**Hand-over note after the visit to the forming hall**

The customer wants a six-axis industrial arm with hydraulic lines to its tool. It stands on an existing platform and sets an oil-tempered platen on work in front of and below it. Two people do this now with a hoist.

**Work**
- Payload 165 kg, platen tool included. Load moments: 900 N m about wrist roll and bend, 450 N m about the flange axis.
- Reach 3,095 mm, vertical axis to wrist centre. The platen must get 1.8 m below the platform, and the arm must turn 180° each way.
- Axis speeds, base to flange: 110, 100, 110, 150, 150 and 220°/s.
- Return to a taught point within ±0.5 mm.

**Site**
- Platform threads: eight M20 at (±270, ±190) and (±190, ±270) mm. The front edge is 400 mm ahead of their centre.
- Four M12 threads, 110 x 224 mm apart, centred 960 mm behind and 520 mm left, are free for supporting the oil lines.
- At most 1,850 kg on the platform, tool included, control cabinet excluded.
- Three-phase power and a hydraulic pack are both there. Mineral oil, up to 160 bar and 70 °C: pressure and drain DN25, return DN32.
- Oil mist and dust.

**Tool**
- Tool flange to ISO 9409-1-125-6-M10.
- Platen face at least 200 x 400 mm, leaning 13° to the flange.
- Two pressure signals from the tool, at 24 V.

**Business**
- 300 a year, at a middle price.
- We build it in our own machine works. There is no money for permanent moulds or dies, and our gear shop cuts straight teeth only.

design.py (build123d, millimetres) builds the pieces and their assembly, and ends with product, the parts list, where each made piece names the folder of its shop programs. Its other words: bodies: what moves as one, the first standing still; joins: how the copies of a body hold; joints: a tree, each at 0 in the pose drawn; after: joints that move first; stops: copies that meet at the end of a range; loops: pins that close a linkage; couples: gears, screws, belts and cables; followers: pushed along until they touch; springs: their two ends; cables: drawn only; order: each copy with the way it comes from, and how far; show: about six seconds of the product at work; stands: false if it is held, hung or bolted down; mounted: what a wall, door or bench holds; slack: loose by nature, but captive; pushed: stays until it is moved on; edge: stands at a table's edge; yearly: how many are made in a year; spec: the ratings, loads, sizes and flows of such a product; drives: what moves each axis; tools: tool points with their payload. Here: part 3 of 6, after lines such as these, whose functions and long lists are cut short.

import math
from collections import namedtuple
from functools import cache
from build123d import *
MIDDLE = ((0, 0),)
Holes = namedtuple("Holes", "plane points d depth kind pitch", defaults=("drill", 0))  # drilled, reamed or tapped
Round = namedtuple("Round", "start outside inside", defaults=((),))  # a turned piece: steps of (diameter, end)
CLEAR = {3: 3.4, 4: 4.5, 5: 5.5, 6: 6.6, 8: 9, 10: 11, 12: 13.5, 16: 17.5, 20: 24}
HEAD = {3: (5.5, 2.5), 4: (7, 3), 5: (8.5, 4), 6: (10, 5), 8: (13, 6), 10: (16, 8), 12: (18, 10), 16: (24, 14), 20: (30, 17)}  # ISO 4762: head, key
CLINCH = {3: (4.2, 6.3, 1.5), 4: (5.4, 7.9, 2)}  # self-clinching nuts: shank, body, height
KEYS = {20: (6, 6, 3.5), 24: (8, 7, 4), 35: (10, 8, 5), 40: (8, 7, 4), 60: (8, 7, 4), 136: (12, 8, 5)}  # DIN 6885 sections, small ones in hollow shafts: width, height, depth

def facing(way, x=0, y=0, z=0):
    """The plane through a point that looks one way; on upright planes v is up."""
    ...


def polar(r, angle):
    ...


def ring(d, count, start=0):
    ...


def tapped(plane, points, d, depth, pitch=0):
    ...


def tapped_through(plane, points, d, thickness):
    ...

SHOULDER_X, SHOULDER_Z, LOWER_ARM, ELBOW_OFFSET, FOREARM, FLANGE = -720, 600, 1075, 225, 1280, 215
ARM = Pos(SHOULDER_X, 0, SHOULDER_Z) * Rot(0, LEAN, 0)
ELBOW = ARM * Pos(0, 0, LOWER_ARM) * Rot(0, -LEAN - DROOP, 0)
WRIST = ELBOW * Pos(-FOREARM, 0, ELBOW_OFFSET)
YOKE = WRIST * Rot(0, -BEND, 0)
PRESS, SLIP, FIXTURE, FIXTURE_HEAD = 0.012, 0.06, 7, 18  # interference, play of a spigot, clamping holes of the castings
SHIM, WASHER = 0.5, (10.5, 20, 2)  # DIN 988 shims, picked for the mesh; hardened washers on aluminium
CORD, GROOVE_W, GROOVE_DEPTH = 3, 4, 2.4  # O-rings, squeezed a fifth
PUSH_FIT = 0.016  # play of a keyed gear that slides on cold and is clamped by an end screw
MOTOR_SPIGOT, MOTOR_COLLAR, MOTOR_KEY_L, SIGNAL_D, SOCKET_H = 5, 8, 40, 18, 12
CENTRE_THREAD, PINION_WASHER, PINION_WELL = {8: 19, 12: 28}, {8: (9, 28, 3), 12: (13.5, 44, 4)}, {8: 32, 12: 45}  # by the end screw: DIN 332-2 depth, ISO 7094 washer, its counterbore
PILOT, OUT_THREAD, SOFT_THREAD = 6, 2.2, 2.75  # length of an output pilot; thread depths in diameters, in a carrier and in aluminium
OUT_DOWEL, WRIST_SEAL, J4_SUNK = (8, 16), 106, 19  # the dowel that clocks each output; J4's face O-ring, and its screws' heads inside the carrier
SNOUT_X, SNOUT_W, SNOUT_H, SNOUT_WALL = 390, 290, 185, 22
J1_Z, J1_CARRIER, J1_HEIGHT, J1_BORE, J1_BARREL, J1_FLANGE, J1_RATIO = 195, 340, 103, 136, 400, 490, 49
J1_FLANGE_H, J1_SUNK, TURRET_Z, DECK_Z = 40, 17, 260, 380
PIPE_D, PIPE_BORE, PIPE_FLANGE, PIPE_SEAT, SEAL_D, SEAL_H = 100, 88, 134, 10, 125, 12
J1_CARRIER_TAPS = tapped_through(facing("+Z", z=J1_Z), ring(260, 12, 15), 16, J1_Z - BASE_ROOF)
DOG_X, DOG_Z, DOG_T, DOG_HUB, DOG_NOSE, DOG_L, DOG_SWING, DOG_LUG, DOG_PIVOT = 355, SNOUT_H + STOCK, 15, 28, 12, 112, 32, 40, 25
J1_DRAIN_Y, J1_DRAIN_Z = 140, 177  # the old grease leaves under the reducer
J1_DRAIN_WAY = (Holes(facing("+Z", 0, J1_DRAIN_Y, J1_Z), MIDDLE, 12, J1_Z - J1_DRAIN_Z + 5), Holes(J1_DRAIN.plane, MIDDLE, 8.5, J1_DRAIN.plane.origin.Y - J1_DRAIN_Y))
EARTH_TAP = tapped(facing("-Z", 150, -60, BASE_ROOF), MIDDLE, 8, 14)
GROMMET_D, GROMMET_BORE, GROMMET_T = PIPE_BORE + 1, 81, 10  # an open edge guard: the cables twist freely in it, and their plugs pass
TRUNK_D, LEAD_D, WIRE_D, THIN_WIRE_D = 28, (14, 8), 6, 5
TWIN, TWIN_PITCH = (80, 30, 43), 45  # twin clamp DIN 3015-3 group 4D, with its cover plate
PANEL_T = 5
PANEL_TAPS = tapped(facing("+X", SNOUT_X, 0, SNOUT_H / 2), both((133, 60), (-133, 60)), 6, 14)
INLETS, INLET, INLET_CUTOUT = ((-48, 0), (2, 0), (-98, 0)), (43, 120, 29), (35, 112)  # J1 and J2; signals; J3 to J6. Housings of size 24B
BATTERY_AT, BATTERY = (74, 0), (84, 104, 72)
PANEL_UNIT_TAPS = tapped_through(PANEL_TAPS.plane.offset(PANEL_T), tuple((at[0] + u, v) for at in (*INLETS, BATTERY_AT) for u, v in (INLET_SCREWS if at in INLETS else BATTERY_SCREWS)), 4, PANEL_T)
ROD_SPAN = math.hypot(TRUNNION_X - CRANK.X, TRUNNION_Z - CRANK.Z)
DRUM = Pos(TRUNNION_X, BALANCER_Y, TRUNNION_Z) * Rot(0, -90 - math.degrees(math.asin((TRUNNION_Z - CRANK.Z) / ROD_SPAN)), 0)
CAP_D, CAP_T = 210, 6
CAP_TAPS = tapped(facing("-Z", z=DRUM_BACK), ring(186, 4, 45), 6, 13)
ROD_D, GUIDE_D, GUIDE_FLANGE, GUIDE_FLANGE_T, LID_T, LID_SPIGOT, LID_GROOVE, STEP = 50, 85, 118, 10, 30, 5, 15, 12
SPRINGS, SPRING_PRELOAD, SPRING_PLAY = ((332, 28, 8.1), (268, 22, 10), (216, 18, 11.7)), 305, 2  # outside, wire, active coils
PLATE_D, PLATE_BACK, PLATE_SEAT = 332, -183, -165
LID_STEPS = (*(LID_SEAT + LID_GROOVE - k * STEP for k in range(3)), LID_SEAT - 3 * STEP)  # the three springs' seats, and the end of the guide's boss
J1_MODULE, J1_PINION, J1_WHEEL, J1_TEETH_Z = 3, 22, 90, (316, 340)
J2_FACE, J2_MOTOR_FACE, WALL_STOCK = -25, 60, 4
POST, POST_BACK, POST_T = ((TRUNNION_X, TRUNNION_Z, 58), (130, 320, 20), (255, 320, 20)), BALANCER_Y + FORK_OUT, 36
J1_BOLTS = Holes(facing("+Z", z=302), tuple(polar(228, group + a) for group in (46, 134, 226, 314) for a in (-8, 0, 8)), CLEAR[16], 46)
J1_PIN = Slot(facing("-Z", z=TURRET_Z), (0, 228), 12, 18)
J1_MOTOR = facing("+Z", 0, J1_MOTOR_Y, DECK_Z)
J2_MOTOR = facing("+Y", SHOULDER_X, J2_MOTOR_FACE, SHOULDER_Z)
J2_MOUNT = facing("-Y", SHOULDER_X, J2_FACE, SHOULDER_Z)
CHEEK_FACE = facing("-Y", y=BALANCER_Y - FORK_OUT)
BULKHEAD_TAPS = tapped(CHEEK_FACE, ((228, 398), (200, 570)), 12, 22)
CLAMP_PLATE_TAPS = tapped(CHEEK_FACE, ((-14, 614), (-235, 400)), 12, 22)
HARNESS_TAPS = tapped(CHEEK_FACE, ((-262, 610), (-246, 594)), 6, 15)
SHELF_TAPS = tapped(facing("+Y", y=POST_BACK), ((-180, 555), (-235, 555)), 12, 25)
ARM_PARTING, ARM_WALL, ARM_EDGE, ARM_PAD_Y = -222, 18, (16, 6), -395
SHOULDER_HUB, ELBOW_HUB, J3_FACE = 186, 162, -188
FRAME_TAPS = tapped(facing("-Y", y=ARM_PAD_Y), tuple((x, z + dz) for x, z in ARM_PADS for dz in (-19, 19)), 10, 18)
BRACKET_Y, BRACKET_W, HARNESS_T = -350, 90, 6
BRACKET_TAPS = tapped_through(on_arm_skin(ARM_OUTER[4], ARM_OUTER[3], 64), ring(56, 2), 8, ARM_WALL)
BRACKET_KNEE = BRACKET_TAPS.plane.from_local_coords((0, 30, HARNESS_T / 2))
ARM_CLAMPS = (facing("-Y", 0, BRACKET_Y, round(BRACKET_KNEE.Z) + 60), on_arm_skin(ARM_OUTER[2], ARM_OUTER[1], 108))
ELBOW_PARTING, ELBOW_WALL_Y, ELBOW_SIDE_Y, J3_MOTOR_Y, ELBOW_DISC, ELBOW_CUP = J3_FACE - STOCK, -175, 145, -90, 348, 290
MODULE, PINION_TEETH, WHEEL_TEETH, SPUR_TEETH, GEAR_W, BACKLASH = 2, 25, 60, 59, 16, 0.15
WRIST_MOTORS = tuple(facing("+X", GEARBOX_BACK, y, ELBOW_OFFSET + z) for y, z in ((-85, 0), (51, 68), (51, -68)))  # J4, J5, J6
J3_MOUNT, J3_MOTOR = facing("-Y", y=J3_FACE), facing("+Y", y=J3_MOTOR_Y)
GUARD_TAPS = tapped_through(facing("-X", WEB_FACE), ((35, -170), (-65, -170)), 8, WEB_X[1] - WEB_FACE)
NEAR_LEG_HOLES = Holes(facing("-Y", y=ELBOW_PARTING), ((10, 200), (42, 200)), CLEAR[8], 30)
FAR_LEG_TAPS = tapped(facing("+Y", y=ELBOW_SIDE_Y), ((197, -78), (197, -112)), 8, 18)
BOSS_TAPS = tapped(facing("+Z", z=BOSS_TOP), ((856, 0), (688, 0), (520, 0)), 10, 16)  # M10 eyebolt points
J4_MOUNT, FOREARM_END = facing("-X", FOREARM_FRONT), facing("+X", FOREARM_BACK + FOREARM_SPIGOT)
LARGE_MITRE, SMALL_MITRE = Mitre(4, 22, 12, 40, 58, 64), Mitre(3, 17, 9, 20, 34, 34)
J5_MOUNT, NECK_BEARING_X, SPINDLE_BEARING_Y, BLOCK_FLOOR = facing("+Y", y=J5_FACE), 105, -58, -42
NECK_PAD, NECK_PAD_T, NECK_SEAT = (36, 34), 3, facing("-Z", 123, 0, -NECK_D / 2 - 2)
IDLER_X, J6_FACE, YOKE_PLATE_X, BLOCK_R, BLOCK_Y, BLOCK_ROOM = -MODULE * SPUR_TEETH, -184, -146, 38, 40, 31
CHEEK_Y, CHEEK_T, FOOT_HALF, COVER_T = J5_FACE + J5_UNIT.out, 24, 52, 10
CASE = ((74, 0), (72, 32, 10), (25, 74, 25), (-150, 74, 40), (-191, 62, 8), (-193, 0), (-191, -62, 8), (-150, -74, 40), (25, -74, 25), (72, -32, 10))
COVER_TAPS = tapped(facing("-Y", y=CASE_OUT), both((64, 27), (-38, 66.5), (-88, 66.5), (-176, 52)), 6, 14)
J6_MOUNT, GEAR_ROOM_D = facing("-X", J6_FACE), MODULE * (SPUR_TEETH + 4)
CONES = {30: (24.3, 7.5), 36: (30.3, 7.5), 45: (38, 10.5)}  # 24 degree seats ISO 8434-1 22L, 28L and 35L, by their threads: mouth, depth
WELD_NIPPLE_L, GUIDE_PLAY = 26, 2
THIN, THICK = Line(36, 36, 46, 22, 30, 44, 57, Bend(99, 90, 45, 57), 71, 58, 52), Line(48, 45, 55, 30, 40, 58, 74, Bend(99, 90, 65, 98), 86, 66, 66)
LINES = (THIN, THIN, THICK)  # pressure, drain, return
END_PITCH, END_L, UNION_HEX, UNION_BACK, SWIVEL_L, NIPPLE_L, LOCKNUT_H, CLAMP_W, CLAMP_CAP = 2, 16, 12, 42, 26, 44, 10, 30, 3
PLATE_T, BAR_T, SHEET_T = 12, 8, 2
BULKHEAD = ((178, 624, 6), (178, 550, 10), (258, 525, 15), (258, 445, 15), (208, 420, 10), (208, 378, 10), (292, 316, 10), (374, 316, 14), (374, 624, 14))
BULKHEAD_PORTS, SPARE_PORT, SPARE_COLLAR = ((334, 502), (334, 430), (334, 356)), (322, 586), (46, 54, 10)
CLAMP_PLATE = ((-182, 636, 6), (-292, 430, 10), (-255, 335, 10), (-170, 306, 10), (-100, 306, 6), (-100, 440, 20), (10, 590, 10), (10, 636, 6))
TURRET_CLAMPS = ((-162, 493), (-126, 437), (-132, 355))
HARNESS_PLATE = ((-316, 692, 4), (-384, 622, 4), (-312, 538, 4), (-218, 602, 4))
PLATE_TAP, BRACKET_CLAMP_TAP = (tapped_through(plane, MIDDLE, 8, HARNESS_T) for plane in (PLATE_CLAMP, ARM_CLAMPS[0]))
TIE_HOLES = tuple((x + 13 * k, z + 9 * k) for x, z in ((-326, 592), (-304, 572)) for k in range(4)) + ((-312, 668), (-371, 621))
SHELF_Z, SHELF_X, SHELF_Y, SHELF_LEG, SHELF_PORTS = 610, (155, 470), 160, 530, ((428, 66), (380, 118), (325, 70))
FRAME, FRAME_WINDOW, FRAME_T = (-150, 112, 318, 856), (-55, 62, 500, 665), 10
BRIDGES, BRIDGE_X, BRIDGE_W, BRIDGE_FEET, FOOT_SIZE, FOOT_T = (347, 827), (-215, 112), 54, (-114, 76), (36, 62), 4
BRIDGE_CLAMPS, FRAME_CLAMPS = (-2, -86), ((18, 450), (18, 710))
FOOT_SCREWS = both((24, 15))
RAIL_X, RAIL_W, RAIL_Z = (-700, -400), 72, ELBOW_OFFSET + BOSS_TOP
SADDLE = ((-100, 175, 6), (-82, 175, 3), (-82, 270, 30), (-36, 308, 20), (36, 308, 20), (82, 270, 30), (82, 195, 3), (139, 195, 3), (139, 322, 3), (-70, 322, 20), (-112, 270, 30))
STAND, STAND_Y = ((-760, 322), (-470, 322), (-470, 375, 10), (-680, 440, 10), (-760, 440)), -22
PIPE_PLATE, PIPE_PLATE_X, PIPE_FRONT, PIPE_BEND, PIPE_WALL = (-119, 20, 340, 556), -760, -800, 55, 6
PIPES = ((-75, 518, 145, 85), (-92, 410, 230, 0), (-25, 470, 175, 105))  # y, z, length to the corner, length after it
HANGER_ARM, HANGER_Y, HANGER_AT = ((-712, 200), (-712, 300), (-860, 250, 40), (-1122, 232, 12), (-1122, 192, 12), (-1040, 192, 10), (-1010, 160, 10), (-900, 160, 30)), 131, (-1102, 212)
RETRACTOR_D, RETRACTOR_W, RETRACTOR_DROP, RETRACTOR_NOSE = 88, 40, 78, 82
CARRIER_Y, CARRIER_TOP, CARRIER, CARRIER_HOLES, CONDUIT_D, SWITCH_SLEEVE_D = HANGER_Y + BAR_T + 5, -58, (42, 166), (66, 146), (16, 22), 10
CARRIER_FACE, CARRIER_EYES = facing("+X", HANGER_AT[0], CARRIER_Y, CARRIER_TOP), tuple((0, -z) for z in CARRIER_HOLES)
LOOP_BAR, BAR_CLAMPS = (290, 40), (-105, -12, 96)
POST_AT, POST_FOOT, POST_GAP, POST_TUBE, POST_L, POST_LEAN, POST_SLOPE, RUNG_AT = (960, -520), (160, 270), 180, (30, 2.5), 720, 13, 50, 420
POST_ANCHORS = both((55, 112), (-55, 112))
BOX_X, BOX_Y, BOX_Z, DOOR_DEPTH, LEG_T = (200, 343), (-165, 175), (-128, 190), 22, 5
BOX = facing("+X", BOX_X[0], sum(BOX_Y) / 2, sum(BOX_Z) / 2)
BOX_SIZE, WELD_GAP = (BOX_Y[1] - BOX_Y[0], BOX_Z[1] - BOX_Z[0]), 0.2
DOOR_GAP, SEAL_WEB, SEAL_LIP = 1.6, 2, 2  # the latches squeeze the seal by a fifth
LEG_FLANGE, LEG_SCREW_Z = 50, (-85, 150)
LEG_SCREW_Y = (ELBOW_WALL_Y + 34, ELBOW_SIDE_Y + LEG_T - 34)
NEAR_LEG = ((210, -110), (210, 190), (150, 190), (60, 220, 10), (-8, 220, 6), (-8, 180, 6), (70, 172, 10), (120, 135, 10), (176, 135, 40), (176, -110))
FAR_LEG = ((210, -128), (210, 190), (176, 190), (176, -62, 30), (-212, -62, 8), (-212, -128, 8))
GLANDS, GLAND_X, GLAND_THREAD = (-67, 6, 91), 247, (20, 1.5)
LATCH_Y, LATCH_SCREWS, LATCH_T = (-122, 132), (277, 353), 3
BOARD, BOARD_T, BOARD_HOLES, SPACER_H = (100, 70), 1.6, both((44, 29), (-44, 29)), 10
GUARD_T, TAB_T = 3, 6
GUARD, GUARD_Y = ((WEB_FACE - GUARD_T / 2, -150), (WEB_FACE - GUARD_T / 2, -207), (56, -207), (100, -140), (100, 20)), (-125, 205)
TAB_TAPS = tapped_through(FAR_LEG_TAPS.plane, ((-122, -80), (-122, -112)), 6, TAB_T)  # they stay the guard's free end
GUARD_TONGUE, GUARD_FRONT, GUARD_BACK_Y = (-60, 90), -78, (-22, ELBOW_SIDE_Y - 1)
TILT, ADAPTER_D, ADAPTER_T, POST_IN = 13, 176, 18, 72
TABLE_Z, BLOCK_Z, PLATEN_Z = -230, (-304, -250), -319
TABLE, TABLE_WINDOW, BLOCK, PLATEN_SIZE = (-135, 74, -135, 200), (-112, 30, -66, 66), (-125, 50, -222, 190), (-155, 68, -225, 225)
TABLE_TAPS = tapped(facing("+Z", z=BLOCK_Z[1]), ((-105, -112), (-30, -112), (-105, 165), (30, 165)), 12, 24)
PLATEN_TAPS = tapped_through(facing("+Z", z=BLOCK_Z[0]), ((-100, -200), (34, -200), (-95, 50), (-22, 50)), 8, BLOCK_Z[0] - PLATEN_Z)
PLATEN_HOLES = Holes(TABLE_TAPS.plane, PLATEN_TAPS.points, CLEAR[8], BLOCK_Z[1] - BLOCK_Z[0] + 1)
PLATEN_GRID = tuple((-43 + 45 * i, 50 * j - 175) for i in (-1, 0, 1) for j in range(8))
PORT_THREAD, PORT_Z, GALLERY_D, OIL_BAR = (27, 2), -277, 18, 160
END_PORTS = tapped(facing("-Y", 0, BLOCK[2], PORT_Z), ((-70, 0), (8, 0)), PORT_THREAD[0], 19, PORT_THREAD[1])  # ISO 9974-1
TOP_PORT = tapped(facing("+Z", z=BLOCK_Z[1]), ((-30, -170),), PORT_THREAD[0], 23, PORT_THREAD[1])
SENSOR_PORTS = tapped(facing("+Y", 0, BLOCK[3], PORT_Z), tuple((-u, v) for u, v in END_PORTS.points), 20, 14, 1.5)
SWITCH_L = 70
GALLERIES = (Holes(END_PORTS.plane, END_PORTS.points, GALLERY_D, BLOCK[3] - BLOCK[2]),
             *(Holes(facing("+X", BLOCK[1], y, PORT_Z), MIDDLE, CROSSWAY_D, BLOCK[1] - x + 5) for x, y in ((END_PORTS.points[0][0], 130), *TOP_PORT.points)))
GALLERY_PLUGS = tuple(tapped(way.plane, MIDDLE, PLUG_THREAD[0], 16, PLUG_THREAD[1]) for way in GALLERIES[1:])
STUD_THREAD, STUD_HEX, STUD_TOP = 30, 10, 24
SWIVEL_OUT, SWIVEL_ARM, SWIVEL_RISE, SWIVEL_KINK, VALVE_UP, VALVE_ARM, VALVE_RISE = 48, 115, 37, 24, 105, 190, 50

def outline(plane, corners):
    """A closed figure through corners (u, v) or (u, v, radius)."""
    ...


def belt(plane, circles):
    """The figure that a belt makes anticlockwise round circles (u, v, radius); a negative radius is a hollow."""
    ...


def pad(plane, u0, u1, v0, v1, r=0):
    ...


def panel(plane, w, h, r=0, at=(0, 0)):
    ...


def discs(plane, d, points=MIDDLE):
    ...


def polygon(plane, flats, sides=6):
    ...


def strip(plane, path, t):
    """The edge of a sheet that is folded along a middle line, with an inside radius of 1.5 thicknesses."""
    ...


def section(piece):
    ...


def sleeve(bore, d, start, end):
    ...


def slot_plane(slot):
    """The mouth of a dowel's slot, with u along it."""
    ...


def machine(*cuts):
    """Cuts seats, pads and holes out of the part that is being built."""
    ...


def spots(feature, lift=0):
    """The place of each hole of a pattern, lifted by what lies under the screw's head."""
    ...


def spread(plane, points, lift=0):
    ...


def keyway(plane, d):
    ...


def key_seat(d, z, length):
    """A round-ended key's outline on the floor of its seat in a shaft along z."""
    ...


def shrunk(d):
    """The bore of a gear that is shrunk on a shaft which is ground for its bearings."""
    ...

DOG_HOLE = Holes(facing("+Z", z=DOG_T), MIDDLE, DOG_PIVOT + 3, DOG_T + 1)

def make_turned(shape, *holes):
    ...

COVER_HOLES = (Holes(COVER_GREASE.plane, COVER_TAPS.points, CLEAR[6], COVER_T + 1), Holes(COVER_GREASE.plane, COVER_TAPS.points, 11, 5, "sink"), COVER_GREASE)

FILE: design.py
def make_wrist_cover():
    with BuildPart() as cover:
        extrude(outline(COVER_TAPS.plane, CASE), COVER_T)
        machine(*COVER_HOLES)
    return cover.part


BLOCK_CUTS = (*GALLERIES, END_PORTS, SENSOR_PORTS, TOP_PORT, *GALLERY_PLUGS, TABLE_TAPS, PLATEN_HOLES)


def make_tool_block():
    with BuildPart() as block:
        extrude(pad(facing("+Z", z=BLOCK_Z[0]), *BLOCK), BLOCK_Z[1] - BLOCK_Z[0])
        machine(*BLOCK_CUTS)
    return block.part


def spring_ends(k):
    return PLATE_SEAT + k * STEP, LID_STEPS[k]


def make_spring(k):
    outer, wire, coils = SPRINGS[k]
    with BuildPart() as spring:
        revolve(sleeve(outer - 2 * wire, outer, 0, spring_ends(k)[1] - spring_ends(k)[0]))
    return spring.part


# ================================================================ sheet, plate and tube


def clamp_taps(plane, clamps, thickness, upright=False):
    """Two tapped holes for each (line, u, v)."""
    return tapped_through(plane, tuple((u, v + s * line.clamp_pitch / 2) if upright else (u + s * line.clamp_pitch / 2, v) for line, u, v in clamps for s in (1, -1)), 6, thickness)


FRAME_FACE, BRIDGE_FACE = facing("-Y", y=ARM_PAD_Y - FRAME_T), facing("+Z", z=FRAME_T)
CLAMP_PLATE_HOLES = (clamp_taps(CHEEK_FACE.offset(PLATE_T), [(line, *at) for line, at in zip(LINES, TURRET_CLAMPS)], PLATE_T, True), tapped_through(CHEEK_FACE.offset(PLATE_T), ((-135, 609),), 6, PLATE_T))
FRAME_HOLES = (clamp_taps(FRAME_FACE, [(THICK, *at) for at in FRAME_CLAMPS], FRAME_T), tapped_through(FRAME_FACE, tuple((x, 505 + 50 * k) for x in (96, -134) for k in range(4)), 6, FRAME_T))
BRIDGE_HOLES = (clamp_taps(BRIDGE_FACE, [(THIN, x, 0) for x in BRIDGE_CLAMPS], FRAME_T),)
BAR_HOLES = (clamp_taps(BRIDGE_FACE, [(line, x, 0) for line, x in zip(LINES, BAR_CLAMPS)], FRAME_T),)
BRIDGE_SCREWS = tuple((x + math.copysign(u, x), v) for x in BRIDGE_FEET for u, v in FOOT_SCREWS)
BRIDGE_SCREW_HOLES = Holes(BRIDGE_FACE, BRIDGE_SCREWS, CLEAR[6], FRAME_T + 1)
BRIDGE_FOOT_HOLES = (Holes(facing("+Z", z=FOOT_SIZE[1]), FOOT_SCREWS, CLEAR[6], FOOT_T + 1),)
HANGER_TAP = tapped_through(facing("+Y", HANGER_AT[0], HANGER_Y + BAR_T, HANGER_AT[1]), MIDDLE, 8, BAR_T)
RAIL_SCREWS = tuple((x - FOREARM, y) for x, y in BOSS_TAPS.points[:2])
BOX_HOLES = Holes(facing("+X", BOX_X[0]), tuple((y, z) for y in LEG_SCREW_Y for z in LEG_SCREW_Z), CLEAR[8], LEG_T)
BOX_LIDS = (facing("-Z", z=BOX_Z[0]), facing("+Z", z=BOX_Z[1]))
LATCH_HOLES = tuple(tuple(Holes(plane, tuple((x, y * plane.z_dir.Z) for y in LATCH_Y), CLINCH[4][0], SHEET_T + 1) for plane in BOX_LIDS) for x in LATCH_SCREWS)
SPACER_HOLES = Holes(BOX.offset(SHEET_T), BOARD_HOLES, CLINCH[3][0], SHEET_T + 1)
GLAND_HOLES = tuple((GLAND_X, -y) for y in GLANDS)


def make_stop_dog():
    """It swings aside before it stops the turret, so that J1 has a full turn"""
    with BuildPart() as dog:
        extrude(belt(Plane.XY, ((0, 0, DOG_HUB), (-DOG_L, 0, DOG_NOSE))), DOG_T)
        machine(DOG_HOLE)
    return dog.part


def make_harness_grommet():
    with BuildPart() as grommet:
        extrude(discs(Plane.XY, GROMMET_D) - discs(Plane.XY, GROMMET_BORE), GROMMET_T)
    return grommet.part


def make_neck_pad():
    with BuildPart() as buffer:
        extrude(panel(Plane.XY, *NECK_PAD, 4), NECK_PAD_T)
    return buffer.part


def make_connector_panel():
    with BuildPart() as sheet:
        extrude(panel(PANEL_TAPS.plane, SNOUT_W - 4, SNOUT_H - 6, 6), PANEL_T)
        extrude(discs(PANEL_TAPS.plane, CLEAR[6], PANEL_TAPS.points), PANEL_T, mode=Mode.SUBTRACT)
        for at in INLETS:
            extrude(panel(PANEL_TAPS.plane, *INLET_CUTOUT, 3, at), PANEL_T, mode=Mode.SUBTRACT)
        extrude(discs(PANEL_TAPS.plane, 20, (BATTERY_AT,)), PANEL_T, mode=Mode.SUBTRACT)
        machine(PANEL_UNIT_TAPS)
    return sheet.part


def make_drum_cap():
    with BuildPart() as cap:
        extrude(discs(Plane.XY, CAP_D), CAP_T)
        extrude(discs(Plane.XY, CLEAR[6], CAP_TAPS.points), CAP_T, mode=Mode.SUBTRACT)
    return cap.part


def make_side_bulkhead():
    with BuildPart() as plate:
        extrude(outline(CHEEK_FACE, BULKHEAD), PLATE_T)
        extrude(discs(CHEEK_FACE, CLEAR[12], BULKHEAD_TAPS.points), PLATE_T, mode=Mode.SUBTRACT)
        for line, at in zip((*LINES, THICK), (*BULKHEAD_PORTS, SPARE_PORT)):
            extrude(discs(CHEEK_FACE, line.thread + 1, (at,)), PLATE_T, mode=Mode.SUBTRACT)
    return plate.part


def make_clamp_plate():
    with BuildPart() as plate:
        extrude(outline(CHEEK_FACE, CLAMP_PLATE), PLATE_T)
        extrude(discs(CHEEK_FACE, CLEAR[12], CLAMP_PLATE_TAPS.points), PLATE_T, mode=Mode.SUBTRACT)
        machine(*CLAMP_PLATE_HOLES)
    return plate.part


def make_harness_plate():
    with BuildPart() as plate:
        extrude(outline(CHEEK_FACE, HARNESS_PLATE), HARNESS_T)
        extrude(discs(CHEEK_FACE, CLEAR[6], HARNESS_TAPS.points + TIE_HOLES), HARNESS_T, mode=Mode.SUBTRACT)
        machine(PLATE_TAP)
    return plate.part


def make_harness_bracket():
    toe, y = BRACKET_TAPS.plane.from_local_coords((0, -16, HARNESS_T / 2)), BRACKET_Y + HARNESS_T / 2
    path = ((toe.Y, toe.Z), (BRACKET_KNEE.Y, BRACKET_KNEE.Z), (y, BRACKET_KNEE.Z), (y, ARM_CLAMPS[0].origin.Z + TWIN[1] / 2))
    with BuildPart() as bracket:
        extrude(strip(facing("+X"), path, HARNESS_T), BRACKET_W / 2, both=True)
        extrude(discs(BRACKET_TAPS.plane, CLEAR[8], BRACKET_TAPS.points), HARNESS_T, mode=Mode.SUBTRACT)
        machine(BRACKET_CLAMP_TAP)
    return bracket.part


def make_rear_bulkhead():
    y, z = POST_BACK + BAR_T / 2, SHELF_Z - BAR_T / 2
    with BuildPart() as angle:
        extrude(strip(facing("+X", SHELF_X[0]), ((y, SHELF_LEG), (y, z), (SHELF_Y, z)), BAR_T), SHELF_X[1] - SHELF_X[0])
        extrude(discs(SHELF_TAPS.plane, CLEAR[12], SHELF_TAPS.points), BAR_T, mode=Mode.SUBTRACT)
        for line, at in zip(LINES, SHELF_PORTS):
            extrude(discs(facing("+Z", z=SHELF_Z), line.thread + 1, (at,)), -BAR_T, mode=Mode.SUBTRACT)
    return angle.part


def make_arm_frame():
    with BuildPart() as frame:
        extrude(pad(FRAME_FACE, *FRAME, 6), -FRAME_T)
        extrude(pad(FRAME_FACE, *FRAME_WINDOW, 6), -FRAME_T, mode=Mode.SUBTRACT)
        extrude(discs(FRAME_FACE, CLEAR[10], FRAME_TAPS.points), -FRAME_T, mode=Mode.SUBTRACT)
        machine(*FRAME_HOLES)
    return frame.part


@cache
def make_bridge_foot():
    (w, h), mid = FOOT_SIZE, FOOT_T / 2
    with BuildPart() as foot:
        extrude(strip(Plane.XZ, ((w, mid), (mid, mid), (mid, h - mid), (w, h - mid)), FOOT_T), BRIDGE_W / 2, both=True)
        machine(*BRIDGE_FOOT_HOLES)
    return foot.part


@cache
def make_bridge():
    with BuildPart() as bridge:
        extrude(pad(Plane.XY, *BRIDGE_X, -BRIDGE_W / 2, BRIDGE_W / 2, 6), FRAME_T)
        extrude(discs(Plane.XY, CLEAR[12], ((BRIDGE_X[0] + 22, 0),)), FRAME_T, mode=Mode.SUBTRACT)
        machine(*BRIDGE_HOLES, BRIDGE_SCREW_HOLES)
    return bridge.part


@cache
def make_clamp_bar():
    with BuildPart() as bar:
        extrude(panel(Plane.XY, *LOOP_BAR, 5), FRAME_T)
        machine(*BAR_HOLES)
    return bar.part


def make_forearm_rail():
    with BuildPart() as rail:
        extrude(pad(facing("+Z", z=RAIL_Z), *RAIL_X, -RAIL_W / 2, RAIL_W / 2, 2), PLATE_T)
        extrude(discs(facing("+Z", z=RAIL_Z), 12, RAIL_SCREWS), PLATE_T, mode=Mode.SUBTRACT)
    return rail.part


def make_saddle():
    with BuildPart() as saddle:
        extrude(outline(facing("+X", RAIL_X[0]), SADDLE), -PLATE_T)
    return saddle.part


def make_pipe_stand():
    with BuildPart() as stand:
        extrude(outline(facing("-Y", y=STAND_Y), STAND), BAR_T)
    return stand.part


def make_pipe_plate():
    plane = facing("+X", PIPE_PLATE_X)
    with BuildPart() as plate:
        extrude(pad(plane, *PIPE_PLATE, 20), -PLATE_T)
        for line, (y, z, *lengths) in zip(LINES, PIPES):
            extrude(discs(plane, line.thread + 0.1, ((y, z),)), -PLATE_T, mode=Mode.SUBTRACT)
    return plate.part


def make_hanger_arm():
    with BuildPart() as arm:
        extrude(outline(facing("-Y", y=HANGER_Y), HANGER_ARM), -BAR_T)
        machine(HANGER_TAP)
    return arm.part


def bent_path(first, angle, radius, second):
    """Up z to a corner, then on toward x."""
    with BuildLine() as path:
        FilletPolyline((0, 0, 0), (0, 0, first), (Pos(0, 0, first) * Rot(0, angle, 0) * Pos(0, 0, second)).position, radius=radius)
    return path.wire()


def pipe_radius(k):
    return 2 * LINES[k].thread


def pipe_legs(k):
    """The tube between the two nipples: its length to the corner, and after it."""
    first, second = PIPES[k][2:]
    return (first - WELD_NIPPLE_L, second - WELD_NIPPLE_L) if second else (first - 2 * WELD_NIPPLE_L, 0)


def make_pipe(k):
    d, (first, second) = LINES[k].thread, pipe_legs(k)
    wall = discs(Plane.XY, d) - discs(Plane.XY, d - 2 * PIPE_WALL)
    with BuildPart() as pipe:
        if second:
            sweep(wall, bent_path(first, PIPE_BEND, pipe_radius(k), second))
        else:
            extrude(wall, first)
    return pipe.part


def make_conduit_carrier():
    with BuildPart() as bar:
        extrude(panel(CARRIER_FACE, *CARRIER, 10, (0, -CARRIER[1] / 2)), BAR_T / 2, both=True)
        extrude(discs(CARRIER_FACE, SWITCH_SLEEVE_D + 4, CARRIER_EYES), BAR_T, both=True, mode=Mode.SUBTRACT)
        extrude(discs(CARRIER_FACE, BAR_T, ((0, -14), (0, -100))), BAR_T, both=True, mode=Mode.SUBTRACT)
    return bar.part


def make_motor_guard():
    with BuildPart() as guard:
        extrude(strip(facing("-Y", y=GUARD_Y[1]), GUARD, GUARD_T), GUARD_Y[1] - GUARD_Y[0])
        (x0, z0), (x1, z1) = GUARD[2:4]
        slope, length = Plane((x0, 0, z0), (x1 - x0, 0, z1 - z0), (z0 - z1, 0, x1 - x0)), math.dist(*GUARD[2:4])
        for edge, tongue, back in zip(GUARD_Y, GUARD_TONGUE, GUARD_BACK_Y):
            extrude(outline(slope, ((6, edge), (length - 6, back), (300, back), (300, edge))), 200, both=True, mode=Mode.SUBTRACT)
            extrude(pad(Plane.XY, -300, GUARD_FRONT, tongue, 2 * edge, 8), -300, mode=Mode.SUBTRACT)
        extrude(discs(GUARD_TAPS.plane, CLEAR[8], GUARD_TAPS.points), GUARD_T, mode=Mode.SUBTRACT)
    return guard.part


def make_guard_tab():
    with BuildPart() as tab:
        extrude(pad(TAB_TAPS.plane, -136, -GUARD[-1][0] - GUARD_T / 2, -124, -68, 2), -TAB_T)
        machine(TAB_TAPS)
    return tab.part


def make_box_leg(near):
    x, y, inward = BOX_X[0] - LEG_T / 2, (ELBOW_WALL_Y if near else ELBOW_SIDE_Y) + LEG_T / 2, 1 if near else -1
    with BuildPart() as leg:
        extrude(strip(Plane.XY, ((-300, y), (x, y), (x, y + inward * LEG_FLANGE)), LEG_T), 300, both=True)
        extrude(outline(facing("-Y"), NEAR_LEG if near else FAR_LEG), 300, both=True, mode=Mode.INTERSECT)
        extrude(discs(BOX_HOLES.plane, BOX_HOLES.d, BOX_HOLES.points), -LEG_T, mode=Mode.SUBTRACT)
        if near:
            extrude(discs(facing("-Y", y=ELBOW_WALL_Y), CLEAR[8], NEAR_LEG_HOLES.points), -LEG_T, mode=Mode.SUBTRACT)
        else:
            extrude(discs(FAR_LEG_TAPS.plane, CLEAR[8], FAR_LEG_TAPS.points), LEG_T, mode=Mode.SUBTRACT)
            extrude(discs(TAB_TAPS.plane, CLEAR[6] + 1, TAB_TAPS.points), LEG_T, mode=Mode.SUBTRACT)
    return leg.part


def tray(plane, depth):
    """A sheet with four sides folded up. Two of them lap the other two; the corners and their reliefs are welded shut and dressed."""
    relief, mid = 2.5 * SHEET_T + 0.5, SHEET_T / 2
    with BuildPart() as folded:
        for across, (w, h), short in ((plane.x_dir, BOX_SIZE, 0), (plane.y_dir, BOX_SIZE[::-1], SHEET_T + WELD_GAP)):
            edge, u = Plane(plane.origin, across, across.cross(plane.z_dir)), w / 2 - mid
            extrude(strip(edge, ((-u, depth), (-u, mid), (u, mid), (u, depth)), SHEET_T), h / 2 - relief, both=True)
            for side in (-u, u):
                extrude(pad(edge, side - mid, side + mid, relief, depth), h / 2 - short, both=True)
    return folded.part


def make_box():
    with BuildPart() as box:
        add(tray(BOX, BOX_X[1] - BOX_X[0]))
        extrude(discs(BOX_HOLES.plane, BOX_HOLES.d, BOX_HOLES.points), SHEET_T, mode=Mode.SUBTRACT)
        extrude(discs(BOX_LIDS[0], GLAND_THREAD[0] + 0.5, GLAND_HOLES), -SHEET_T, mode=Mode.SUBTRACT)
        machine(SPACER_HOLES, *LATCH_HOLES[0])
    return box.part


def make_box_door():
    with BuildPart() as door:
        add(tray(facing("-X", BOX_X[1] + DOOR_DEPTH, BOX.origin.Y, BOX.origin.Z), DOOR_DEPTH - DOOR_GAP))
        machine(*LATCH_HOLES[1])
    return door.part


def make_terminal_board():
    with BuildPart() as board:
        extrude(panel(Plane.XY, *BOARD), BOARD_T)
        extrude(discs(Plane.XY, 3.2, BOARD_HOLES), BOARD_T, mode=Mode.SUBTRACT)
    return board.part


TOOL_SIDE_X, TOOL_WEB_T, TOOL_WEB_TOP = (-70, 58), 6, -35


@cache
def make_tool_side():
    with BuildPart() as side:
        extrude(pad(Plane.XZ, *TOOL_SIDE_X, TABLE_Z, 20), FRAME_T / 2, both=True)
        split(bisect_by=Plane(Rot(0, TILT, 0) * Pos(0, 0, -ADAPTER_T)), keep=Keep.BOTTOM)
    return side.part


def make_tool_web():
    with BuildPart() as web:
        extrude(pad(facing("+X", TOOL_SIDE_X[1]), -POST_IN - 16, POST_IN + 16, TABLE_Z, TOOL_WEB_TOP, 2), TOOL_WEB_T)
    return web.part


TABLE_HOLES = (Holes(facing("+Z", z=TABLE_Z), TABLE_TAPS.points, CLEAR[12], 22),)


def make_tool_table():
    with BuildPart() as table:
        extrude(pad(TABLE_TAPS.plane, *TABLE, 5), TABLE_Z - BLOCK_Z[1])
        extrude(pad(TABLE_TAPS.plane, *TABLE_WINDOW, 10), TABLE_Z - BLOCK_Z[1], mode=Mode.SUBTRACT)
        machine(*TABLE_HOLES)
    return table.part

def make_platen():
    with BuildPart() as platen:
        extrude(pad(facing("+Z", z=PLATEN_Z), *PLATEN_SIZE, 3), BLOCK_Z[0] - PLATEN_Z)
        extrude(discs(facing("+Z", z=PLATEN_Z), 20, PLATEN_GRID), BLOCK_Z[0] - PLATEN_Z, mode=Mode.SUBTRACT)
        machine(PLATEN_TAPS)
    return platen.part


def make_post_foot():
    with BuildPart() as foot:
        extrude(panel(Plane.XY, *POST_FOOT, 10), BAR_T)
        extrude(discs(Plane.XY, CLEAR[12], POST_ANCHORS), BAR_T, mode=Mode.SUBTRACT)
    return foot.part


def square_tube(plane):
    size, wall = POST_TUBE
    return panel(plane, size, size, 2 * wall) - panel(plane, size - 2 * wall, size - 2 * wall, wall)


@cache
def make_post_leg():
    with BuildPart() as leg:
        extrude(square_tube(facing("+Z", z=-30)), POST_L + 60)
        split(bisect_by=Plane(Rot(0, -POST_LEAN, 0)), keep=Keep.TOP)
        split(bisect_by=Plane(Pos(0, 0, POST_L) * Rot(0, POST_SLOPE - POST_LEAN, 0)), keep=Keep.BOTTOM)
    return leg.part


def make_post_rung():
    with BuildPart() as rung:
        extrude(square_tube(Plane.XY), (POST_GAP - POST_TUBE[0]) / 2, both=True)
    return rung.part


# ================================================================ bought parts


@cache
def make_cap_screw(d, length):
    with BuildPart() as screw:
        revolve(section(Round(-length, ((d, 0), (HEAD[d][0], d)))))
        extrude(polygon(facing("+Z", z=d), HEAD[d][1]), -0.55 * d, mode=Mode.SUBTRACT)
    return screw.part


@cache
def make_sealing_bolt(d, length):
    with BuildPart() as bolt:
        revolve(section(Round(-length, ((d, 0), (d + 10, 1.5)))))
        extrude(polygon(Plane.XY, 1.5 * d), 0.75 * d)
    return bolt.part


@cache
def make_socket_head(shape, key):
    with BuildPart() as screw:
        revolve(section(shape))
        extrude(polygon(facing("+Z", z=shape.outside[-1][1]), key), -0.8 * key, mode=Mode.SUBTRACT)
    return screw.part


@cache
def make_lock_nut(d, flats, hexagon, height):
    with BuildPart() as nut:
        extrude(polygon(Plane.XY, flats) - discs(Plane.XY, d), hexagon)
        revolve(sleeve(d, 0.9 * flats, hexagon, height))
    return nut.part


@cache
def make_clinch_nut(d):
    shank, body, height = CLINCH[d]
    with BuildPart() as nut:
        revolve(sleeve(d, shank, -0.9, 0))
        revolve(sleeve(d, body, 0, height))
    return nut.part


LUG_MOUTH, LUG_T = facing("+X", 22, 0, 4.5), 1.5


def make_earth_lug():
    with BuildPart() as lug:
        extrude(belt(Plane.XY, ((0, 0, 8), (16, 0, 3))) - discs(Plane.XY, 8.4), LUG_T)
        extrude(discs(LUG_MOUTH, 7), -12)
    return lug.part


@cache
def make_nut(d, flats, height):
    with BuildPart() as nut:
        extrude(polygon(Plane.XY, flats) - discs(Plane.XY, d), height)
    return nut.part


@cache
def make_ring(bore, d, width):
    with BuildPart() as piece:
        revolve(sleeve(bore, d, 0, width))
    return piece.part


def make_lip_seal(shaft, d, width):
    with BuildPart() as seal:
        revolve(sleeve(shaft + 2, d, 0, width))
        revolve(sleeve(shaft, d, 2, width - 2))
    return seal.part


def make_inner_ring(size):
    return make_ring(size[0], (2 * size[0] + size[1]) / 3, size[2])


def make_outer_ring(size):
    return make_ring((2 * size[0] + size[1]) / 3 + 0.1, *size[1:])


@cache
def make_dowel(d, length):
    return make_turned(Round(0, ((d, length),)))


@cache
def make_o_ring(bore):
    with BuildPart() as seal:
        Torus((bore + CORD) / 2, CORD / 2)
    return seal.part


def o_ring_groove(bore, side):
    return sleeve(bore + CORD - GROOVE_W, bore + CORD + GROOVE_W, 0, side * GROOVE_DEPTH)


@cache
def make_key(d, length):
    with BuildPart() as key:
        extrude(key_seat(d, 0, length).moved(Pos(KEYS[d][2] - d / 2, 0, 0)), KEYS[d][1])
    return key.part


@cache
def make_grease_nipple(d):
    with BuildPart() as nipple:
        revolve(section(Round(-6, ((d, 0), (5, 8), (6.5, 12)))))
        extrude(polygon(Plane.XY, d + 1), 4)
    return nipple.part


@cache
def make_stator(motor):
    with BuildPart() as stator:
        extrude(panel(Plane.XY, motor.square, motor.square, motor.corner), -motor.flange)
        extrude(polygon(Plane.XY, motor.square - 2, 8), -motor.stator)
        revolve(section(Round(-1, ((motor.spigot - SLIP, MOTOR_SPIGOT),))))
        revolve(sleeve(0, motor.shaft + 0.1, -motor.stator, MOTOR_SPIGOT), mode=Mode.SUBTRACT)
        revolve(sleeve(0, motor.rotor + 2, 25 - motor.stator, -35), mode=Mode.SUBTRACT)
        revolve(sleeve(0, motor.collar + 0.1, -35, MOTOR_SPIGOT), mode=Mode.SUBTRACT)
        revolve(o_ring_groove(motor.seal, -1), mode=Mode.SUBTRACT)
        extrude(discs(Plane.XY, CLEAR[motor.screw], ring(motor.circle, 4, 45)), -motor.flange, mode=Mode.SUBTRACT)
    return stator.part


def centre_tap(motor):
    return tapped(facing("+Z", z=motor.reach), MIDDLE, motor.end_screw, CENTRE_THREAD[motor.end_screw])


@cache
def make_rotor(motor):
    tap = centre_tap(motor)
    with BuildPart() as rotor:
        revolve(section(Round(-motor.stator - motor.brake - 10, ((motor.shaft, 25.2 - motor.stator), (motor.rotor, -35.2), (motor.collar, MOTOR_COLLAR), (motor.shaft + PRESS, motor.reach)))))
        extrude(key_seat(motor.shaft, (MOTOR_COLLAR + motor.reach) / 2, MOTOR_KEY_L), KEYS[motor.shaft][1])
        extrude(discs(tap.plane, tap.d), -tap.depth, mode=Mode.SUBTRACT)
    return rotor.part


def power_socket(motor):
    return Pos((motor.rotor + motor.socket) / 2 + 3, 0, -motor.stator - motor.brake - 2 * SOCKET_H) * Rot(180, 0, 0)


def signal_socket(motor):
    return Pos(0, 0, -motor.stator - motor.brake - motor.encoder - SOCKET_H) * Rot(180, 0, 0)


@cache
def make_brake(motor):
    back = facing("-Z", z=-motor.stator)
    with BuildPart() as brake:
        extrude(discs(back, motor.square - 4) - discs(back, motor.shaft + 0.5), motor.brake)
        extrude(discs(Plane(power_socket(motor)), motor.socket), -2 * SOCKET_H)
    return brake.part


@cache
def make_encoder(motor):
    back = facing("-Z", z=-motor.stator - motor.brake)
    with BuildPart() as encoder:
        extrude(discs(back, motor.rotor + 4), motor.encoder, taper=3)
        fillet(encoder.edges().sort_by(Axis.Z)[0], 6)
        extrude(discs(back, motor.shaft + 0.5), 11, mode=Mode.SUBTRACT)
        extrude(discs(Plane(signal_socket(motor)), SIGNAL_D), -SOCKET_H)
    return encoder.part


def output_taps(unit):
    return tapped(facing("+Z", z=unit.out), unit.out_bolts, unit.out_screw, OUT_THREAD * unit.out_screw)


def make_reducer_case(unit):
    barrel = ((unit.spigot, unit.barrel),) if unit.barrel > unit.thick else ()
    with BuildPart() as case:
        revolve(section(Round(-unit.back, ((unit.spigot - SLIP, 0), (unit.flange, unit.thick), *barrel), ((unit.carrier + 0.1, unit.barrel),))))
        revolve(o_ring_groove(unit.spigot + 4, 1), mode=Mode.SUBTRACT)
        revolve(sleeve(0, unit.carrier + 5, -15.1, -4.9), mode=Mode.SUBTRACT)
        extrude(discs(Plane.XY, CLEAR[unit.screw], unit.bolts), unit.thick, mode=Mode.SUBTRACT)
        if unit.sunk:
            extrude(discs(facing("+Z", z=unit.thick), HEAD[unit.screw][0] + 2, unit.bolts), -unit.sunk, mode=Mode.SUBTRACT)
    return case.part


def make_reducer_carrier(unit, hollow=False):
    taps = output_taps(unit)
    with BuildPart() as carrier:
        revolve(section(Round(-unit.back, ((unit.carrier, -15), (unit.carrier + 4.8, -5), (unit.carrier, unit.out), (unit.pilot - SLIP, unit.out + PILOT)))))
        revolve(sleeve(0, unit.bore + 0.1, -unit.back, unit.out + (PILOT if hollow else -8)), mode=Mode.SUBTRACT)
        revolve(sleeve(0, unit.bore + 9, -15.2, -4.8), mode=Mode.SUBTRACT)
        extrude(discs(taps.plane, OUT_DOWEL[0], (unit.dowel,)), -OUT_DOWEL[1] / 2, mode=Mode.SUBTRACT)
        if hollow:
            back = facing("+Z", z=-unit.back)
            extrude(discs(back, CLEAR[taps.d], taps.points), unit.back + unit.out, mode=Mode.SUBTRACT)
            extrude(discs(back, HEAD[taps.d][0] + 1.5, taps.points), J4_SUNK, mode=Mode.SUBTRACT)
            revolve(Pos(0, 0, unit.out) * o_ring_groove(WRIST_SEAL, -1), mode=Mode.SUBTRACT)
        else:
            extrude(discs(taps.plane, taps.d, taps.points), -taps.depth, mode=Mode.SUBTRACT)
    return carrier.part


def make_input_sleeve(unit, shaft, start, end, over=0):
    """A reducer's input gear, keyed over the shaft that drives it. For a motor's k6 shaft its bore is over size."""
    with BuildPart() as gear:
        revolve(section(Round(start, ((unit.bore, -15), (unit.bore + 8, -5), (unit.bore, end)), ((shaft + over, end),))))
        extrude(keyway(facing("+Z", z=start), shaft), end - start, mode=Mode.SUBTRACT)
    return gear.part


def make_input_shaft(unit, like, mitre, face, tap):
    """A wrist reducer's keyed input shaft with its tapped end, measured from the apex of its mitre gear."""
    seat = (shrunk(mitre.bore) - PUSH_FIT, mitre.back + SHIM)
    with BuildPart() as shaft:
        revolve(section(Round(tap.plane.origin.Z, (seat, (unit.bore + 8, face - unit.back - 1), (unit.bore, face - 15), (unit.bore + 8, face - 5), (unit.bore, face + 6)))))
        extrude(key_seat(like.d, *like.keys[0]), KEYS[like.d][1], mode=Mode.SUBTRACT)
        extrude(discs(tap.plane, tap.d), -tap.depth, mode=Mode.SUBTRACT)
    return shaft.part


J1_CASE_TAPS = tapped(facing("+Z", z=TURRET_Z), J1_BOLTS.points, 16, J1_FLANGE_H)
J1_TOP, J1_SEALS = J1_Z + J1_HEIGHT, (314, 410)


def make_j1_case():
    with BuildPart() as case:
        revolve(section(Round(J1_Z + 10, ((J1_BARREL, TURRET_Z - J1_FLANGE_H), (J1_FLANGE, TURRET_Z), (J1_BARREL - 2 * SLIP, J1_TOP)), ((J1_CARRIER + 0.1, J1_TOP),))))
        revolve(sleeve(0, J1_CARRIER + 21, J1_Z + 39.9, J1_Z + 70.1), mode=Mode.SUBTRACT)
        revolve(Pos(0, 0, TURRET_Z) * o_ring_groove(J1_SEALS[1], -1), mode=Mode.SUBTRACT)
        extrude(discs(J1_CASE_TAPS.plane, J1_CASE_TAPS.d, J1_CASE_TAPS.points), -J1_FLANGE_H, mode=Mode.SUBTRACT)
        extrude(discs(slot_plane(J1_PIN), J1_PIN.d), 15, mode=Mode.SUBTRACT)
    return case.part


def make_j1_carrier():
    top = facing("+Z", z=J1_TOP)
    with BuildPart() as carrier:
        revolve(section(Round(J1_Z, ((J1_CARRIER - 2 * SLIP, J1_Z + 40), (J1_CARRIER + 20, J1_Z + 70), (J1_CARRIER - 2 * SLIP, J1_TOP)), ((J1_BORE + 0.15, J1_TOP),))))
        revolve(sleeve(0, J1_BORE + 21, J1_TOP - 30.2, J1_TOP - 9.8), mode=Mode.SUBTRACT)
        revolve(Pos(0, 0, J1_Z) * o_ring_groove(J1_SEALS[0], 1), mode=Mode.SUBTRACT)
        extrude(discs(top, CLEAR[16], J1_CARRIER_TAPS.points), -J1_HEIGHT, mode=Mode.SUBTRACT)
        extrude(discs(top, J1_DRAIN_WAY[0].d, ((0, J1_DRAIN_Y),)), -J1_HEIGHT, mode=Mode.SUBTRACT)
        extrude(discs(top, HEAD[16][0] + 2, J1_CARRIER_TAPS.points), -J1_SUNK, mode=Mode.SUBTRACT)
    return carrier.part


def make_j1_input():
    with BuildPart() as gear:
        revolve(section(Round(J1_Z + 35, ((J1_BORE, J1_TOP - 30), (J1_BORE + 20, J1_TOP - 10), (J1_BORE + PRESS, J1_TEETH_Z[1] + 2)), ((PIPE_D + 8, J1_TEETH_Z[1] + 2),))))
        extrude(key_seat(J1_BORE, sum(J1_TEETH_Z) / 2, 22), KEYS[J1_BORE][1])
    return gear.part


@cache
def make_flanged_box(size, holes, screw):
    """A socket, battery case or junction box on a screwed flange."""
    with BuildPart() as box:
        extrude(panel(Plane.XY, size[0], 2 * holes[0][1] + 2.5 * screw, 4), 4)
        extrude(panel(Plane.XY, *size[:2], 6), size[2])
        chamfer(box.faces().sort_by(Axis.Z)[-1].edges(), 2)
        extrude(discs(Plane.XY, CLEAR[screw], holes), 4, mode=Mode.SUBTRACT)
    return box.part


@cache
def make_clamp(line, play=0):
    with BuildPart() as clamp:
        extrude(panel(Plane.XY, line.clamp_l, CLAMP_W, 4), line.clamp_h)
        extrude(discs(facing("-Y", z=line.clamp_h / 2), line.hose + play), CLAMP_W, both=True, mode=Mode.SUBTRACT)
        if play:
            fillet(clamp.edges().filter_by(GeomType.CIRCLE).group_by(SortBy.RADIUS)[-1], 4)
        extrude(discs(Plane.XY, CLEAR[6], ring(line.clamp_pitch, 2)), line.clamp_h, mode=Mode.SUBTRACT)
    return clamp.part


@cache
def make_twin_clamp():
    with BuildPart() as clamp:
        extrude(panel(Plane.XY, *TWIN[:2], 4) - discs(Plane.XY, CLEAR[8]), TWIN[2])
        extrude(discs(facing("-Y", z=TWIN[2] / 2), TRUNK_D, ring(TWIN_PITCH, 2)), TWIN[1], both=True, mode=Mode.SUBTRACT)
    return clamp.part


@cache
def make_clamp_cap(line):
    top = facing("+Z", z=line.clamp_h)
    with BuildPart() as cap:
        extrude(panel(top, line.clamp_l - 2, CLAMP_W, 4) - discs(top, CLEAR[6], ring(line.clamp_pitch, 2)), CLAMP_CAP)
    return cap.part


UNION_FRONT = UNION_HEX + 2 + END_L


def cone(thread, place, play=0):
    """The seat in a male end whose face looks along z, or the nose that seals in it."""
    mouth, depth = CONES[thread]
    return Solid.make_cone(mouth / 2 - play, mouth / 2 - play - depth * math.tan(math.radians(12)), depth, Plane(place * Rot(180, 0, 0)))


@cache
def make_union(line):
    with BuildPart() as union:
        extrude(discs(facing("+Z", z=-UNION_BACK), line.thread), UNION_BACK + UNION_FRONT)
        extrude(polygon(Plane.XY, line.flats), UNION_HEX)
        add([cone(line.thread, Pos(0, 0, UNION_FRONT)), cone(line.thread, facing("-Z", z=-UNION_BACK).location)], mode=Mode.SUBTRACT)
        Hole(line.bore / 2)
    return union.part


@cache
def make_weld_nipple(line):
    with BuildPart() as nipple:
        extrude(discs(Plane.XY, line.thread), WELD_NIPPLE_L)
        extrude(polygon(Plane.XY, line.thread + 5), WELD_NIPPLE_L - END_L - 2)
        add(cone(line.thread, Pos(0, 0, WELD_NIPPLE_L)), mode=Mode.SUBTRACT)
        Hole(line.bore / 2)
    return nipple.part


def swivel_nut(thread, bore, mouth, floor):
    """Cuts a nut's thread into the fitting that is being built, and leaves the sealing nose in it."""
    add(Solid.make_cylinder(thread / 2, floor - mouth, facing("+Z", z=mouth)), mode=Mode.SUBTRACT)
    add(cone(thread, Pos(0, 0, floor), 0.05) - Solid.make_cylinder(bore / 2, floor))


def hose_mouth(line, bend=None):
    """Where the hose leaves its ferrule."""
    return Pos(0, 0, bend.rise) * Rot(0, bend.angle, 0) * Pos(0, 0, bend.run + line.ferrule_l) if bend else Pos(0, 0, NIPPLE_L + line.ferrule_l)


@cache
def make_hose_end(line, bend=None):
    mouth = Plane(hose_mouth(line, bend))
    wall = discs(Plane.XY, line.tube) - discs(Plane.XY, line.bore)
    with BuildPart() as end:
        extrude(polygon(Plane.XY, line.flats) - discs(Plane.XY, line.bore + 2), SWIVEL_L)
        if bend:
            sweep(wall, bent_path(bend.rise, bend.angle, bend.radius, bend.run + 10))
        else:
            extrude(wall, NIPPLE_L + 10)
            extrude(polygon(facing("-Z", z=NIPPLE_L - 2), line.flats - 5) - discs(facing("-Z", z=NIPPLE_L - 2), line.bore + 2), 10)
        extrude(discs(mouth, line.ferrule) - discs(mouth, line.bore + 2), -line.ferrule_l)
        swivel_nut(line.thread, line.bore, 0, END_L)
    return end.part


SWIVEL_KNEE = Pos(SWIVEL_ARM, 0, SWIVEL_OUT) * Rot(0, 0, -SWIVEL_KINK) * Rot(0, 90, 0)
VALVE_KNEE = Pos(0, 0, VALVE_UP) * Rot(0, VALVE_RISE + TILT - 90, 0)
SWIVEL_NOSE = 32


@cache
def make_port_stud():
    with BuildPart() as stud:
        revolve(section(Round(-END_L, ((PORT_THREAD[0], 0), (STUD_THREAD, STUD_TOP)))))
        extrude(polygon(Plane.XY, 32), STUD_HEX)
        add(cone(STUD_THREAD, Pos(0, 0, STUD_TOP)), mode=Mode.SUBTRACT)
        Hole(GALLERY_D / 2)
    return stud.part


@cache
def make_swivel_elbow():
    arm, knee = facing("+X", z=SWIVEL_OUT), Plane(SWIVEL_KNEE)
    with BuildPart() as elbow:
        extrude(polygon(facing("+Z", z=STUD_HEX + 2), 36), 18)
        extrude(panel(facing("+Z", z=SWIVEL_OUT - 18), 44, 44, 6), 38)
        extrude(discs(arm, THIN.tube + 4), 70)
        extrude(polygon(arm.offset(62), THIN.flats), SWIVEL_ARM - 58)
        extrude(polygon(knee.offset(-4), THIN.flats - 2), SWIVEL_NOSE + 2)
        extrude(discs(knee, THIN.thread), SWIVEL_NOSE + END_L)
        add(cone(THIN.thread, knee.offset(SWIVEL_NOSE + END_L).location), mode=Mode.SUBTRACT)
        for plane, length in ((Plane.XY, SWIVEL_OUT + 9), (arm, SWIVEL_ARM + 4), (knee.offset(-3), SWIVEL_NOSE + END_L + 3)):
            extrude(discs(plane, GALLERY_D - (plane is arm)), length, mode=Mode.SUBTRACT)
        swivel_nut(STUD_THREAD, GALLERY_D, STUD_HEX + 2, STUD_TOP)
    return elbow.part


def make_return_valve():
    knee = Plane(VALVE_KNEE)
    with BuildPart() as valve:
        extrude(polygon(facing("+Z", z=STUD_HEX + 2), 36), 18)
        extrude(discs(facing("+Z", z=STUD_TOP), 34), VALVE_UP + 5 - STUD_TOP)
        extrude(polygon(knee.offset(-12), 50), 50)
        extrude(discs(knee.offset(38), 54), VALVE_ARM - 40)
        extrude(discs(knee, THICK.thread), VALVE_ARM + END_L)
        add(cone(THICK.thread, knee.offset(VALVE_ARM + END_L).location), mode=Mode.SUBTRACT)
        extrude(discs(Plane.XY, GALLERY_D - 2), VALVE_UP + 2, mode=Mode.SUBTRACT)
        extrude(discs(knee.offset(-4), GALLERY_D + 2), VALVE_ARM + END_L + 4, mode=Mode.SUBTRACT)
        swivel_nut(STUD_THREAD, GALLERY_D - 2, STUD_HEX + 2, STUD_TOP)
    return valve.part


@cache
def make_pressure_switch():
    with BuildPart() as switch:
        revolve(section(Round(-12, ((SENSOR_PORTS.d, 0), (26, SWITCH_L - 20), (15, SWITCH_L)))))
        extrude(polygon(Plane.XY, 27), 10)
    return switch.part


def make_retractor():
    hub, nose = facing("+Z", 0, -RETRACTOR_DROP, 5), -RETRACTOR_DROP - RETRACTOR_NOSE
    with BuildPart() as reel:
        extrude(discs(hub, RETRACTOR_D - 6), RETRACTOR_W / 2, both=True)
        fillet(reel.edges().filter_by(GeomType.CIRCLE), 10)
        extrude(belt(Plane.XY, ((0, 0, 12), (0, -RETRACTOR_DROP, RETRACTOR_D / 2), (0, nose + 16, 12), (0, -RETRACTOR_DROP, RETRACTOR_D / 2))), 10)
        extrude(discs(hub, 30), RETRACTOR_W / 2 + 12, both=True)
        rib = ((RETRACTOR_D / 2 + 10, 4), (0, RETRACTOR_W / 2 + 10), (6 - RETRACTOR_NOSE, 9))
        extrude(outline(Plane(hub.origin, (0, 1, 0), (1, 0, 0)), (*rib, *((u, -v) for u, v in rib[::-1]))), 5, both=True)
        extrude(discs(facing("-Y", *hub.origin), 16), RETRACTOR_NOSE)
        extrude(discs(Plane.XY, CLEAR[8]), 10, mode=Mode.SUBTRACT)
    return reel.part


GLAND_L = 45


@cache
def make_gland():
    with BuildPart() as gland:
        revolve(section(Round(-11, ((GLAND_THREAD[0], 0), (CONDUIT_D[1] + 4, GLAND_L)))))
        extrude(polygon(Plane.XY, 30), 7)
        Hole(7)
    return gland.part


def make_door_seal():
    """A T-section: its web lies on the box's rim, and its lip backs the joint and centres the door."""
    rim = BOX.offset(BOX_X[1] - BOX_X[0])

    def inset(plane, by):
        return panel(plane, BOX_SIZE[0] - 2 * by, BOX_SIZE[1] - 2 * by)
    with BuildPart() as seal:
        extrude(inset(rim, 0), SEAL_WEB)
        extrude(inset(rim.offset(-6), SHEET_T + 0.1), 6 + DOOR_GAP + 4)
        extrude(inset(rim, SHEET_T + SEAL_LIP), 10, both=True, mode=Mode.SUBTRACT)
    return seal.part


@cache
def make_latch():
    length = LATCH_SCREWS[1] - LATCH_SCREWS[0]
    with BuildPart() as latch:
        extrude(pad(Plane.XY, -8, length + 7, -10, 10, 4) - discs(Plane.XY, CLEAR[4], ((0, 0), (length, 0))), LATCH_T)
        extrude(outline(Plane.XZ, ((9, LATCH_T), (length - 14, LATCH_T), (length - 18, 13, 3), (14, 9, 2))), 7, both=True)
    return latch.part


@cache
def make_spacer():
    with BuildPart() as spacer:
        extrude(polygon(Plane.XY, 5.5), SPACER_H)
        extrude(discs(Plane.XY, 3), -4)
        extrude(discs(facing("+Z", z=3), 3), SPACER_H, mode=Mode.SUBTRACT)
    return spacer.part


# ================================================================ parts list: each piece, and its places on each body

PIECES, PLACES, BODIES = {}, {}, {}
YELLOW, AMBER, ORANGE, BLACK, ZINC = "#e3b81c paint", "#eda22c paint", "#ec8a36 paint", "blackened steel", "zinc steel"
IRON, CAST_ALUMINIUM, MILD, GEAR_STEEL, SHAFT_STEEL, C45 = "ductile iron", "aluminium A356", "mild steel S235", "case-hardening steel 16MnCr5", "alloy steel 42CrMo4", "steel C45"
HERE, FLIP = Location(), Rot(180, 0, 0)


def listed(name, spec, places):
    PIECES[name], PLACES[name] = spec, []
    for body, group in places.items():
        for place in group if isinstance(group, list) else [group]:
            PLACES[name].append(place)
            BODIES.setdefault(body, []).append(f"{name}-{len(PLACES[name])}")


def made(name, material, finish, folder=None, threads=(), **places):
    listed(name, {"folder": folder or name.lower().replace(" ", "_"), "material": material, "finish": finish, **({"threads": threads} if threads else {})}, places)


def standard(name, size, finish=BLACK, **places):
    listed(name, {"bought": size, "finish": finish}, places)


def bought(name, sold_as, finish, grams, threads=(), material="steel", **places):
    listed(name, {"bought": sold_as, "finish": finish, "material": material, "grams": grams, **({"threads": threads} if threads else {})}, places)


def thread(male, d, pitch, start, end, place=HERE):
    return {"male": male, "d": d, "pitch": pitch, "from": (place * Pos(0, 0, start)).position, "to": (place * Pos(0, 0, end)).position}


def threads_of(taps):
    return [thread(False, taps.d, taps.pitch, 0, -taps.depth, place) for place in spots(taps)]


def within(frames, places):
    return [frame * place for frame in (frames if isinstance(frames, list) else [frames]) for place in places]


def pattern(frames, points, lift=0):
    return within(frames, spread(Plane.XY, points, lift))


def under(name, grip):
    """The places of the nuts on a set of screws."""
    return within(PLACES[name], [Pos(0, 0, -grip) * FLIP])


def way(frame, direction=(0, 0, 1)):
    return (frame * Pos(*direction)).position - frame.position


def meshed(place, teeth, other, other_teeth):
    """A gear's place, turned until its teeth lie in the gaps of the other gear."""
    def toward(a, b):
        p = (a.inverse() * b * Pos(0, 0, 50)).position
        return math.degrees(math.atan2(p.Y, p.X))
    mine, theirs = toward(place, other), toward(other, place)
    sense = math.copysign(1, way(place, (*polar(1, mine + 90), 0)).dot(way(other, (*polar(1, theirs + 90), 0))))
    return place * Rot(0, 0, (mine - (sense * theirs * other_teeth + 180) / teeth) % (360 / teeth))


MAIN_MOTORS = [J1_MOTOR.location * FLIP * Rot(0, 0, 90), J2_MOTOR.location * FLIP * Rot(0, 0, 180), ELBOW * J3_MOTOR.location * FLIP * Rot(0, 0, 180)]
SMALL_MOTORS = [ELBOW * plane.location * FLIP * Rot(0, 0, turn) for plane, turn in zip(WRIST_MOTORS, (0, 0, 180))]
SHAFTS = WRIST * facing("+X").location
J1_ROTOR = meshed(MAIN_MOTORS[0], J1_PINION, HERE, J1_WHEEL)
ROTORS = [meshed(place, PINION_TEETH, SHAFTS, WHEEL_TEETH) for place in SMALL_MOTORS]
J5_INPUT = meshed(WRIST * facing("+Y").location, LARGE_MITRE.teeth, SHAFTS, LARGE_MITRE.teeth)
CROSS = meshed(WRIST * facing("-Y").location, SMALL_MITRE.teeth, SHAFTS, SMALL_MITRE.teeth)
IDLER = meshed(YOKE * facing("-Y", IDLER_X).location, SPUR_TEETH, CROSS, SPUR_TEETH)
J6_INPUT = meshed(YOKE * facing("-X", IDLER_X).location, SMALL_MITRE.teeth, IDLER, SMALL_MITRE.teeth)
LARGE_MITRES, SMALL_MITRES = dict(j5_shaft=SHAFTS, j5_input=J5_INPUT), dict(j6_shaft=SHAFTS, cross=CROSS, idler=IDLER, j6_input=J6_INPUT)
J2_CASE, J2_OUT = J2_MOUNT.location, ARM * facing("-Y", y=J2_FACE).location
J3_CASE, J3_OUT = ELBOW * J3_MOUNT.location, ARM * facing("-Y", 0, J3_FACE, LOWER_ARM).location
J4_CASE, J5_CASE, J5_OUT, J6_CASE = WRIST * J4_MOUNT.location, WRIST * J5_MOUNT.location, YOKE * J5_MOUNT.location, YOKE * J6_MOUNT.location
EYE = DRUM * Plane((0, 0, ROD_SPAN), (0, 0, -1), (0, -1, 0)).location
IN_GROOVE, IN_RECESS = Pos(0, 0, GROOVE_DEPTH / 2), Pos(0, 0, CORD / 2 - GROOVE_W)
PANEL_UNITS = spread(PANEL_TAPS.plane, (*INLETS, BATTERY_AT), PANEL_T)

# base and J1
J1_NAME = "hollow cycloidal reducer 4900 N m, 49:1, with main bearing"
made("Base", IRON, "dark grey paint", base=HERE)
made("Connector panel", MILD, "dark grey paint", base=HERE)
standard("Panel screw", "ISO4762 M6x16", base=spots(PANEL_TAPS, PANEL_T))
bought("Inlet socket", "keyed modular connector size 24B with cable grip, 690 V, 24 contacts of 40 A and earth, paired for 80 A", "grey paint", 400, material="aluminium", base=PANEL_UNITS[0:3:2])
bought("Signal socket", "keyed connector size 24B with cable grip, 250 V, 108 contacts of 10 A and earth", "grey paint", 350, material="aluminium", base=PANEL_UNITS[1])
bought("Battery case", "encoder battery case 6 V, four alkaline D cells, with fuse", "black plastic", 750, material="ABS", base=PANEL_UNITS[3])
standard("Socket screw", "ISO4762 M4x8", base=spots(PANEL_UNIT_TAPS, 4))
bought("Earth lug", "protective earth ring terminal M8, 6 mm2, serrated", "brass", 6, material="brass", base=spots(EARTH_TAP))
standard("Earth screw", "ISO4762 M8x12", ZINC, base=spots(EARTH_TAP, LUG_T))
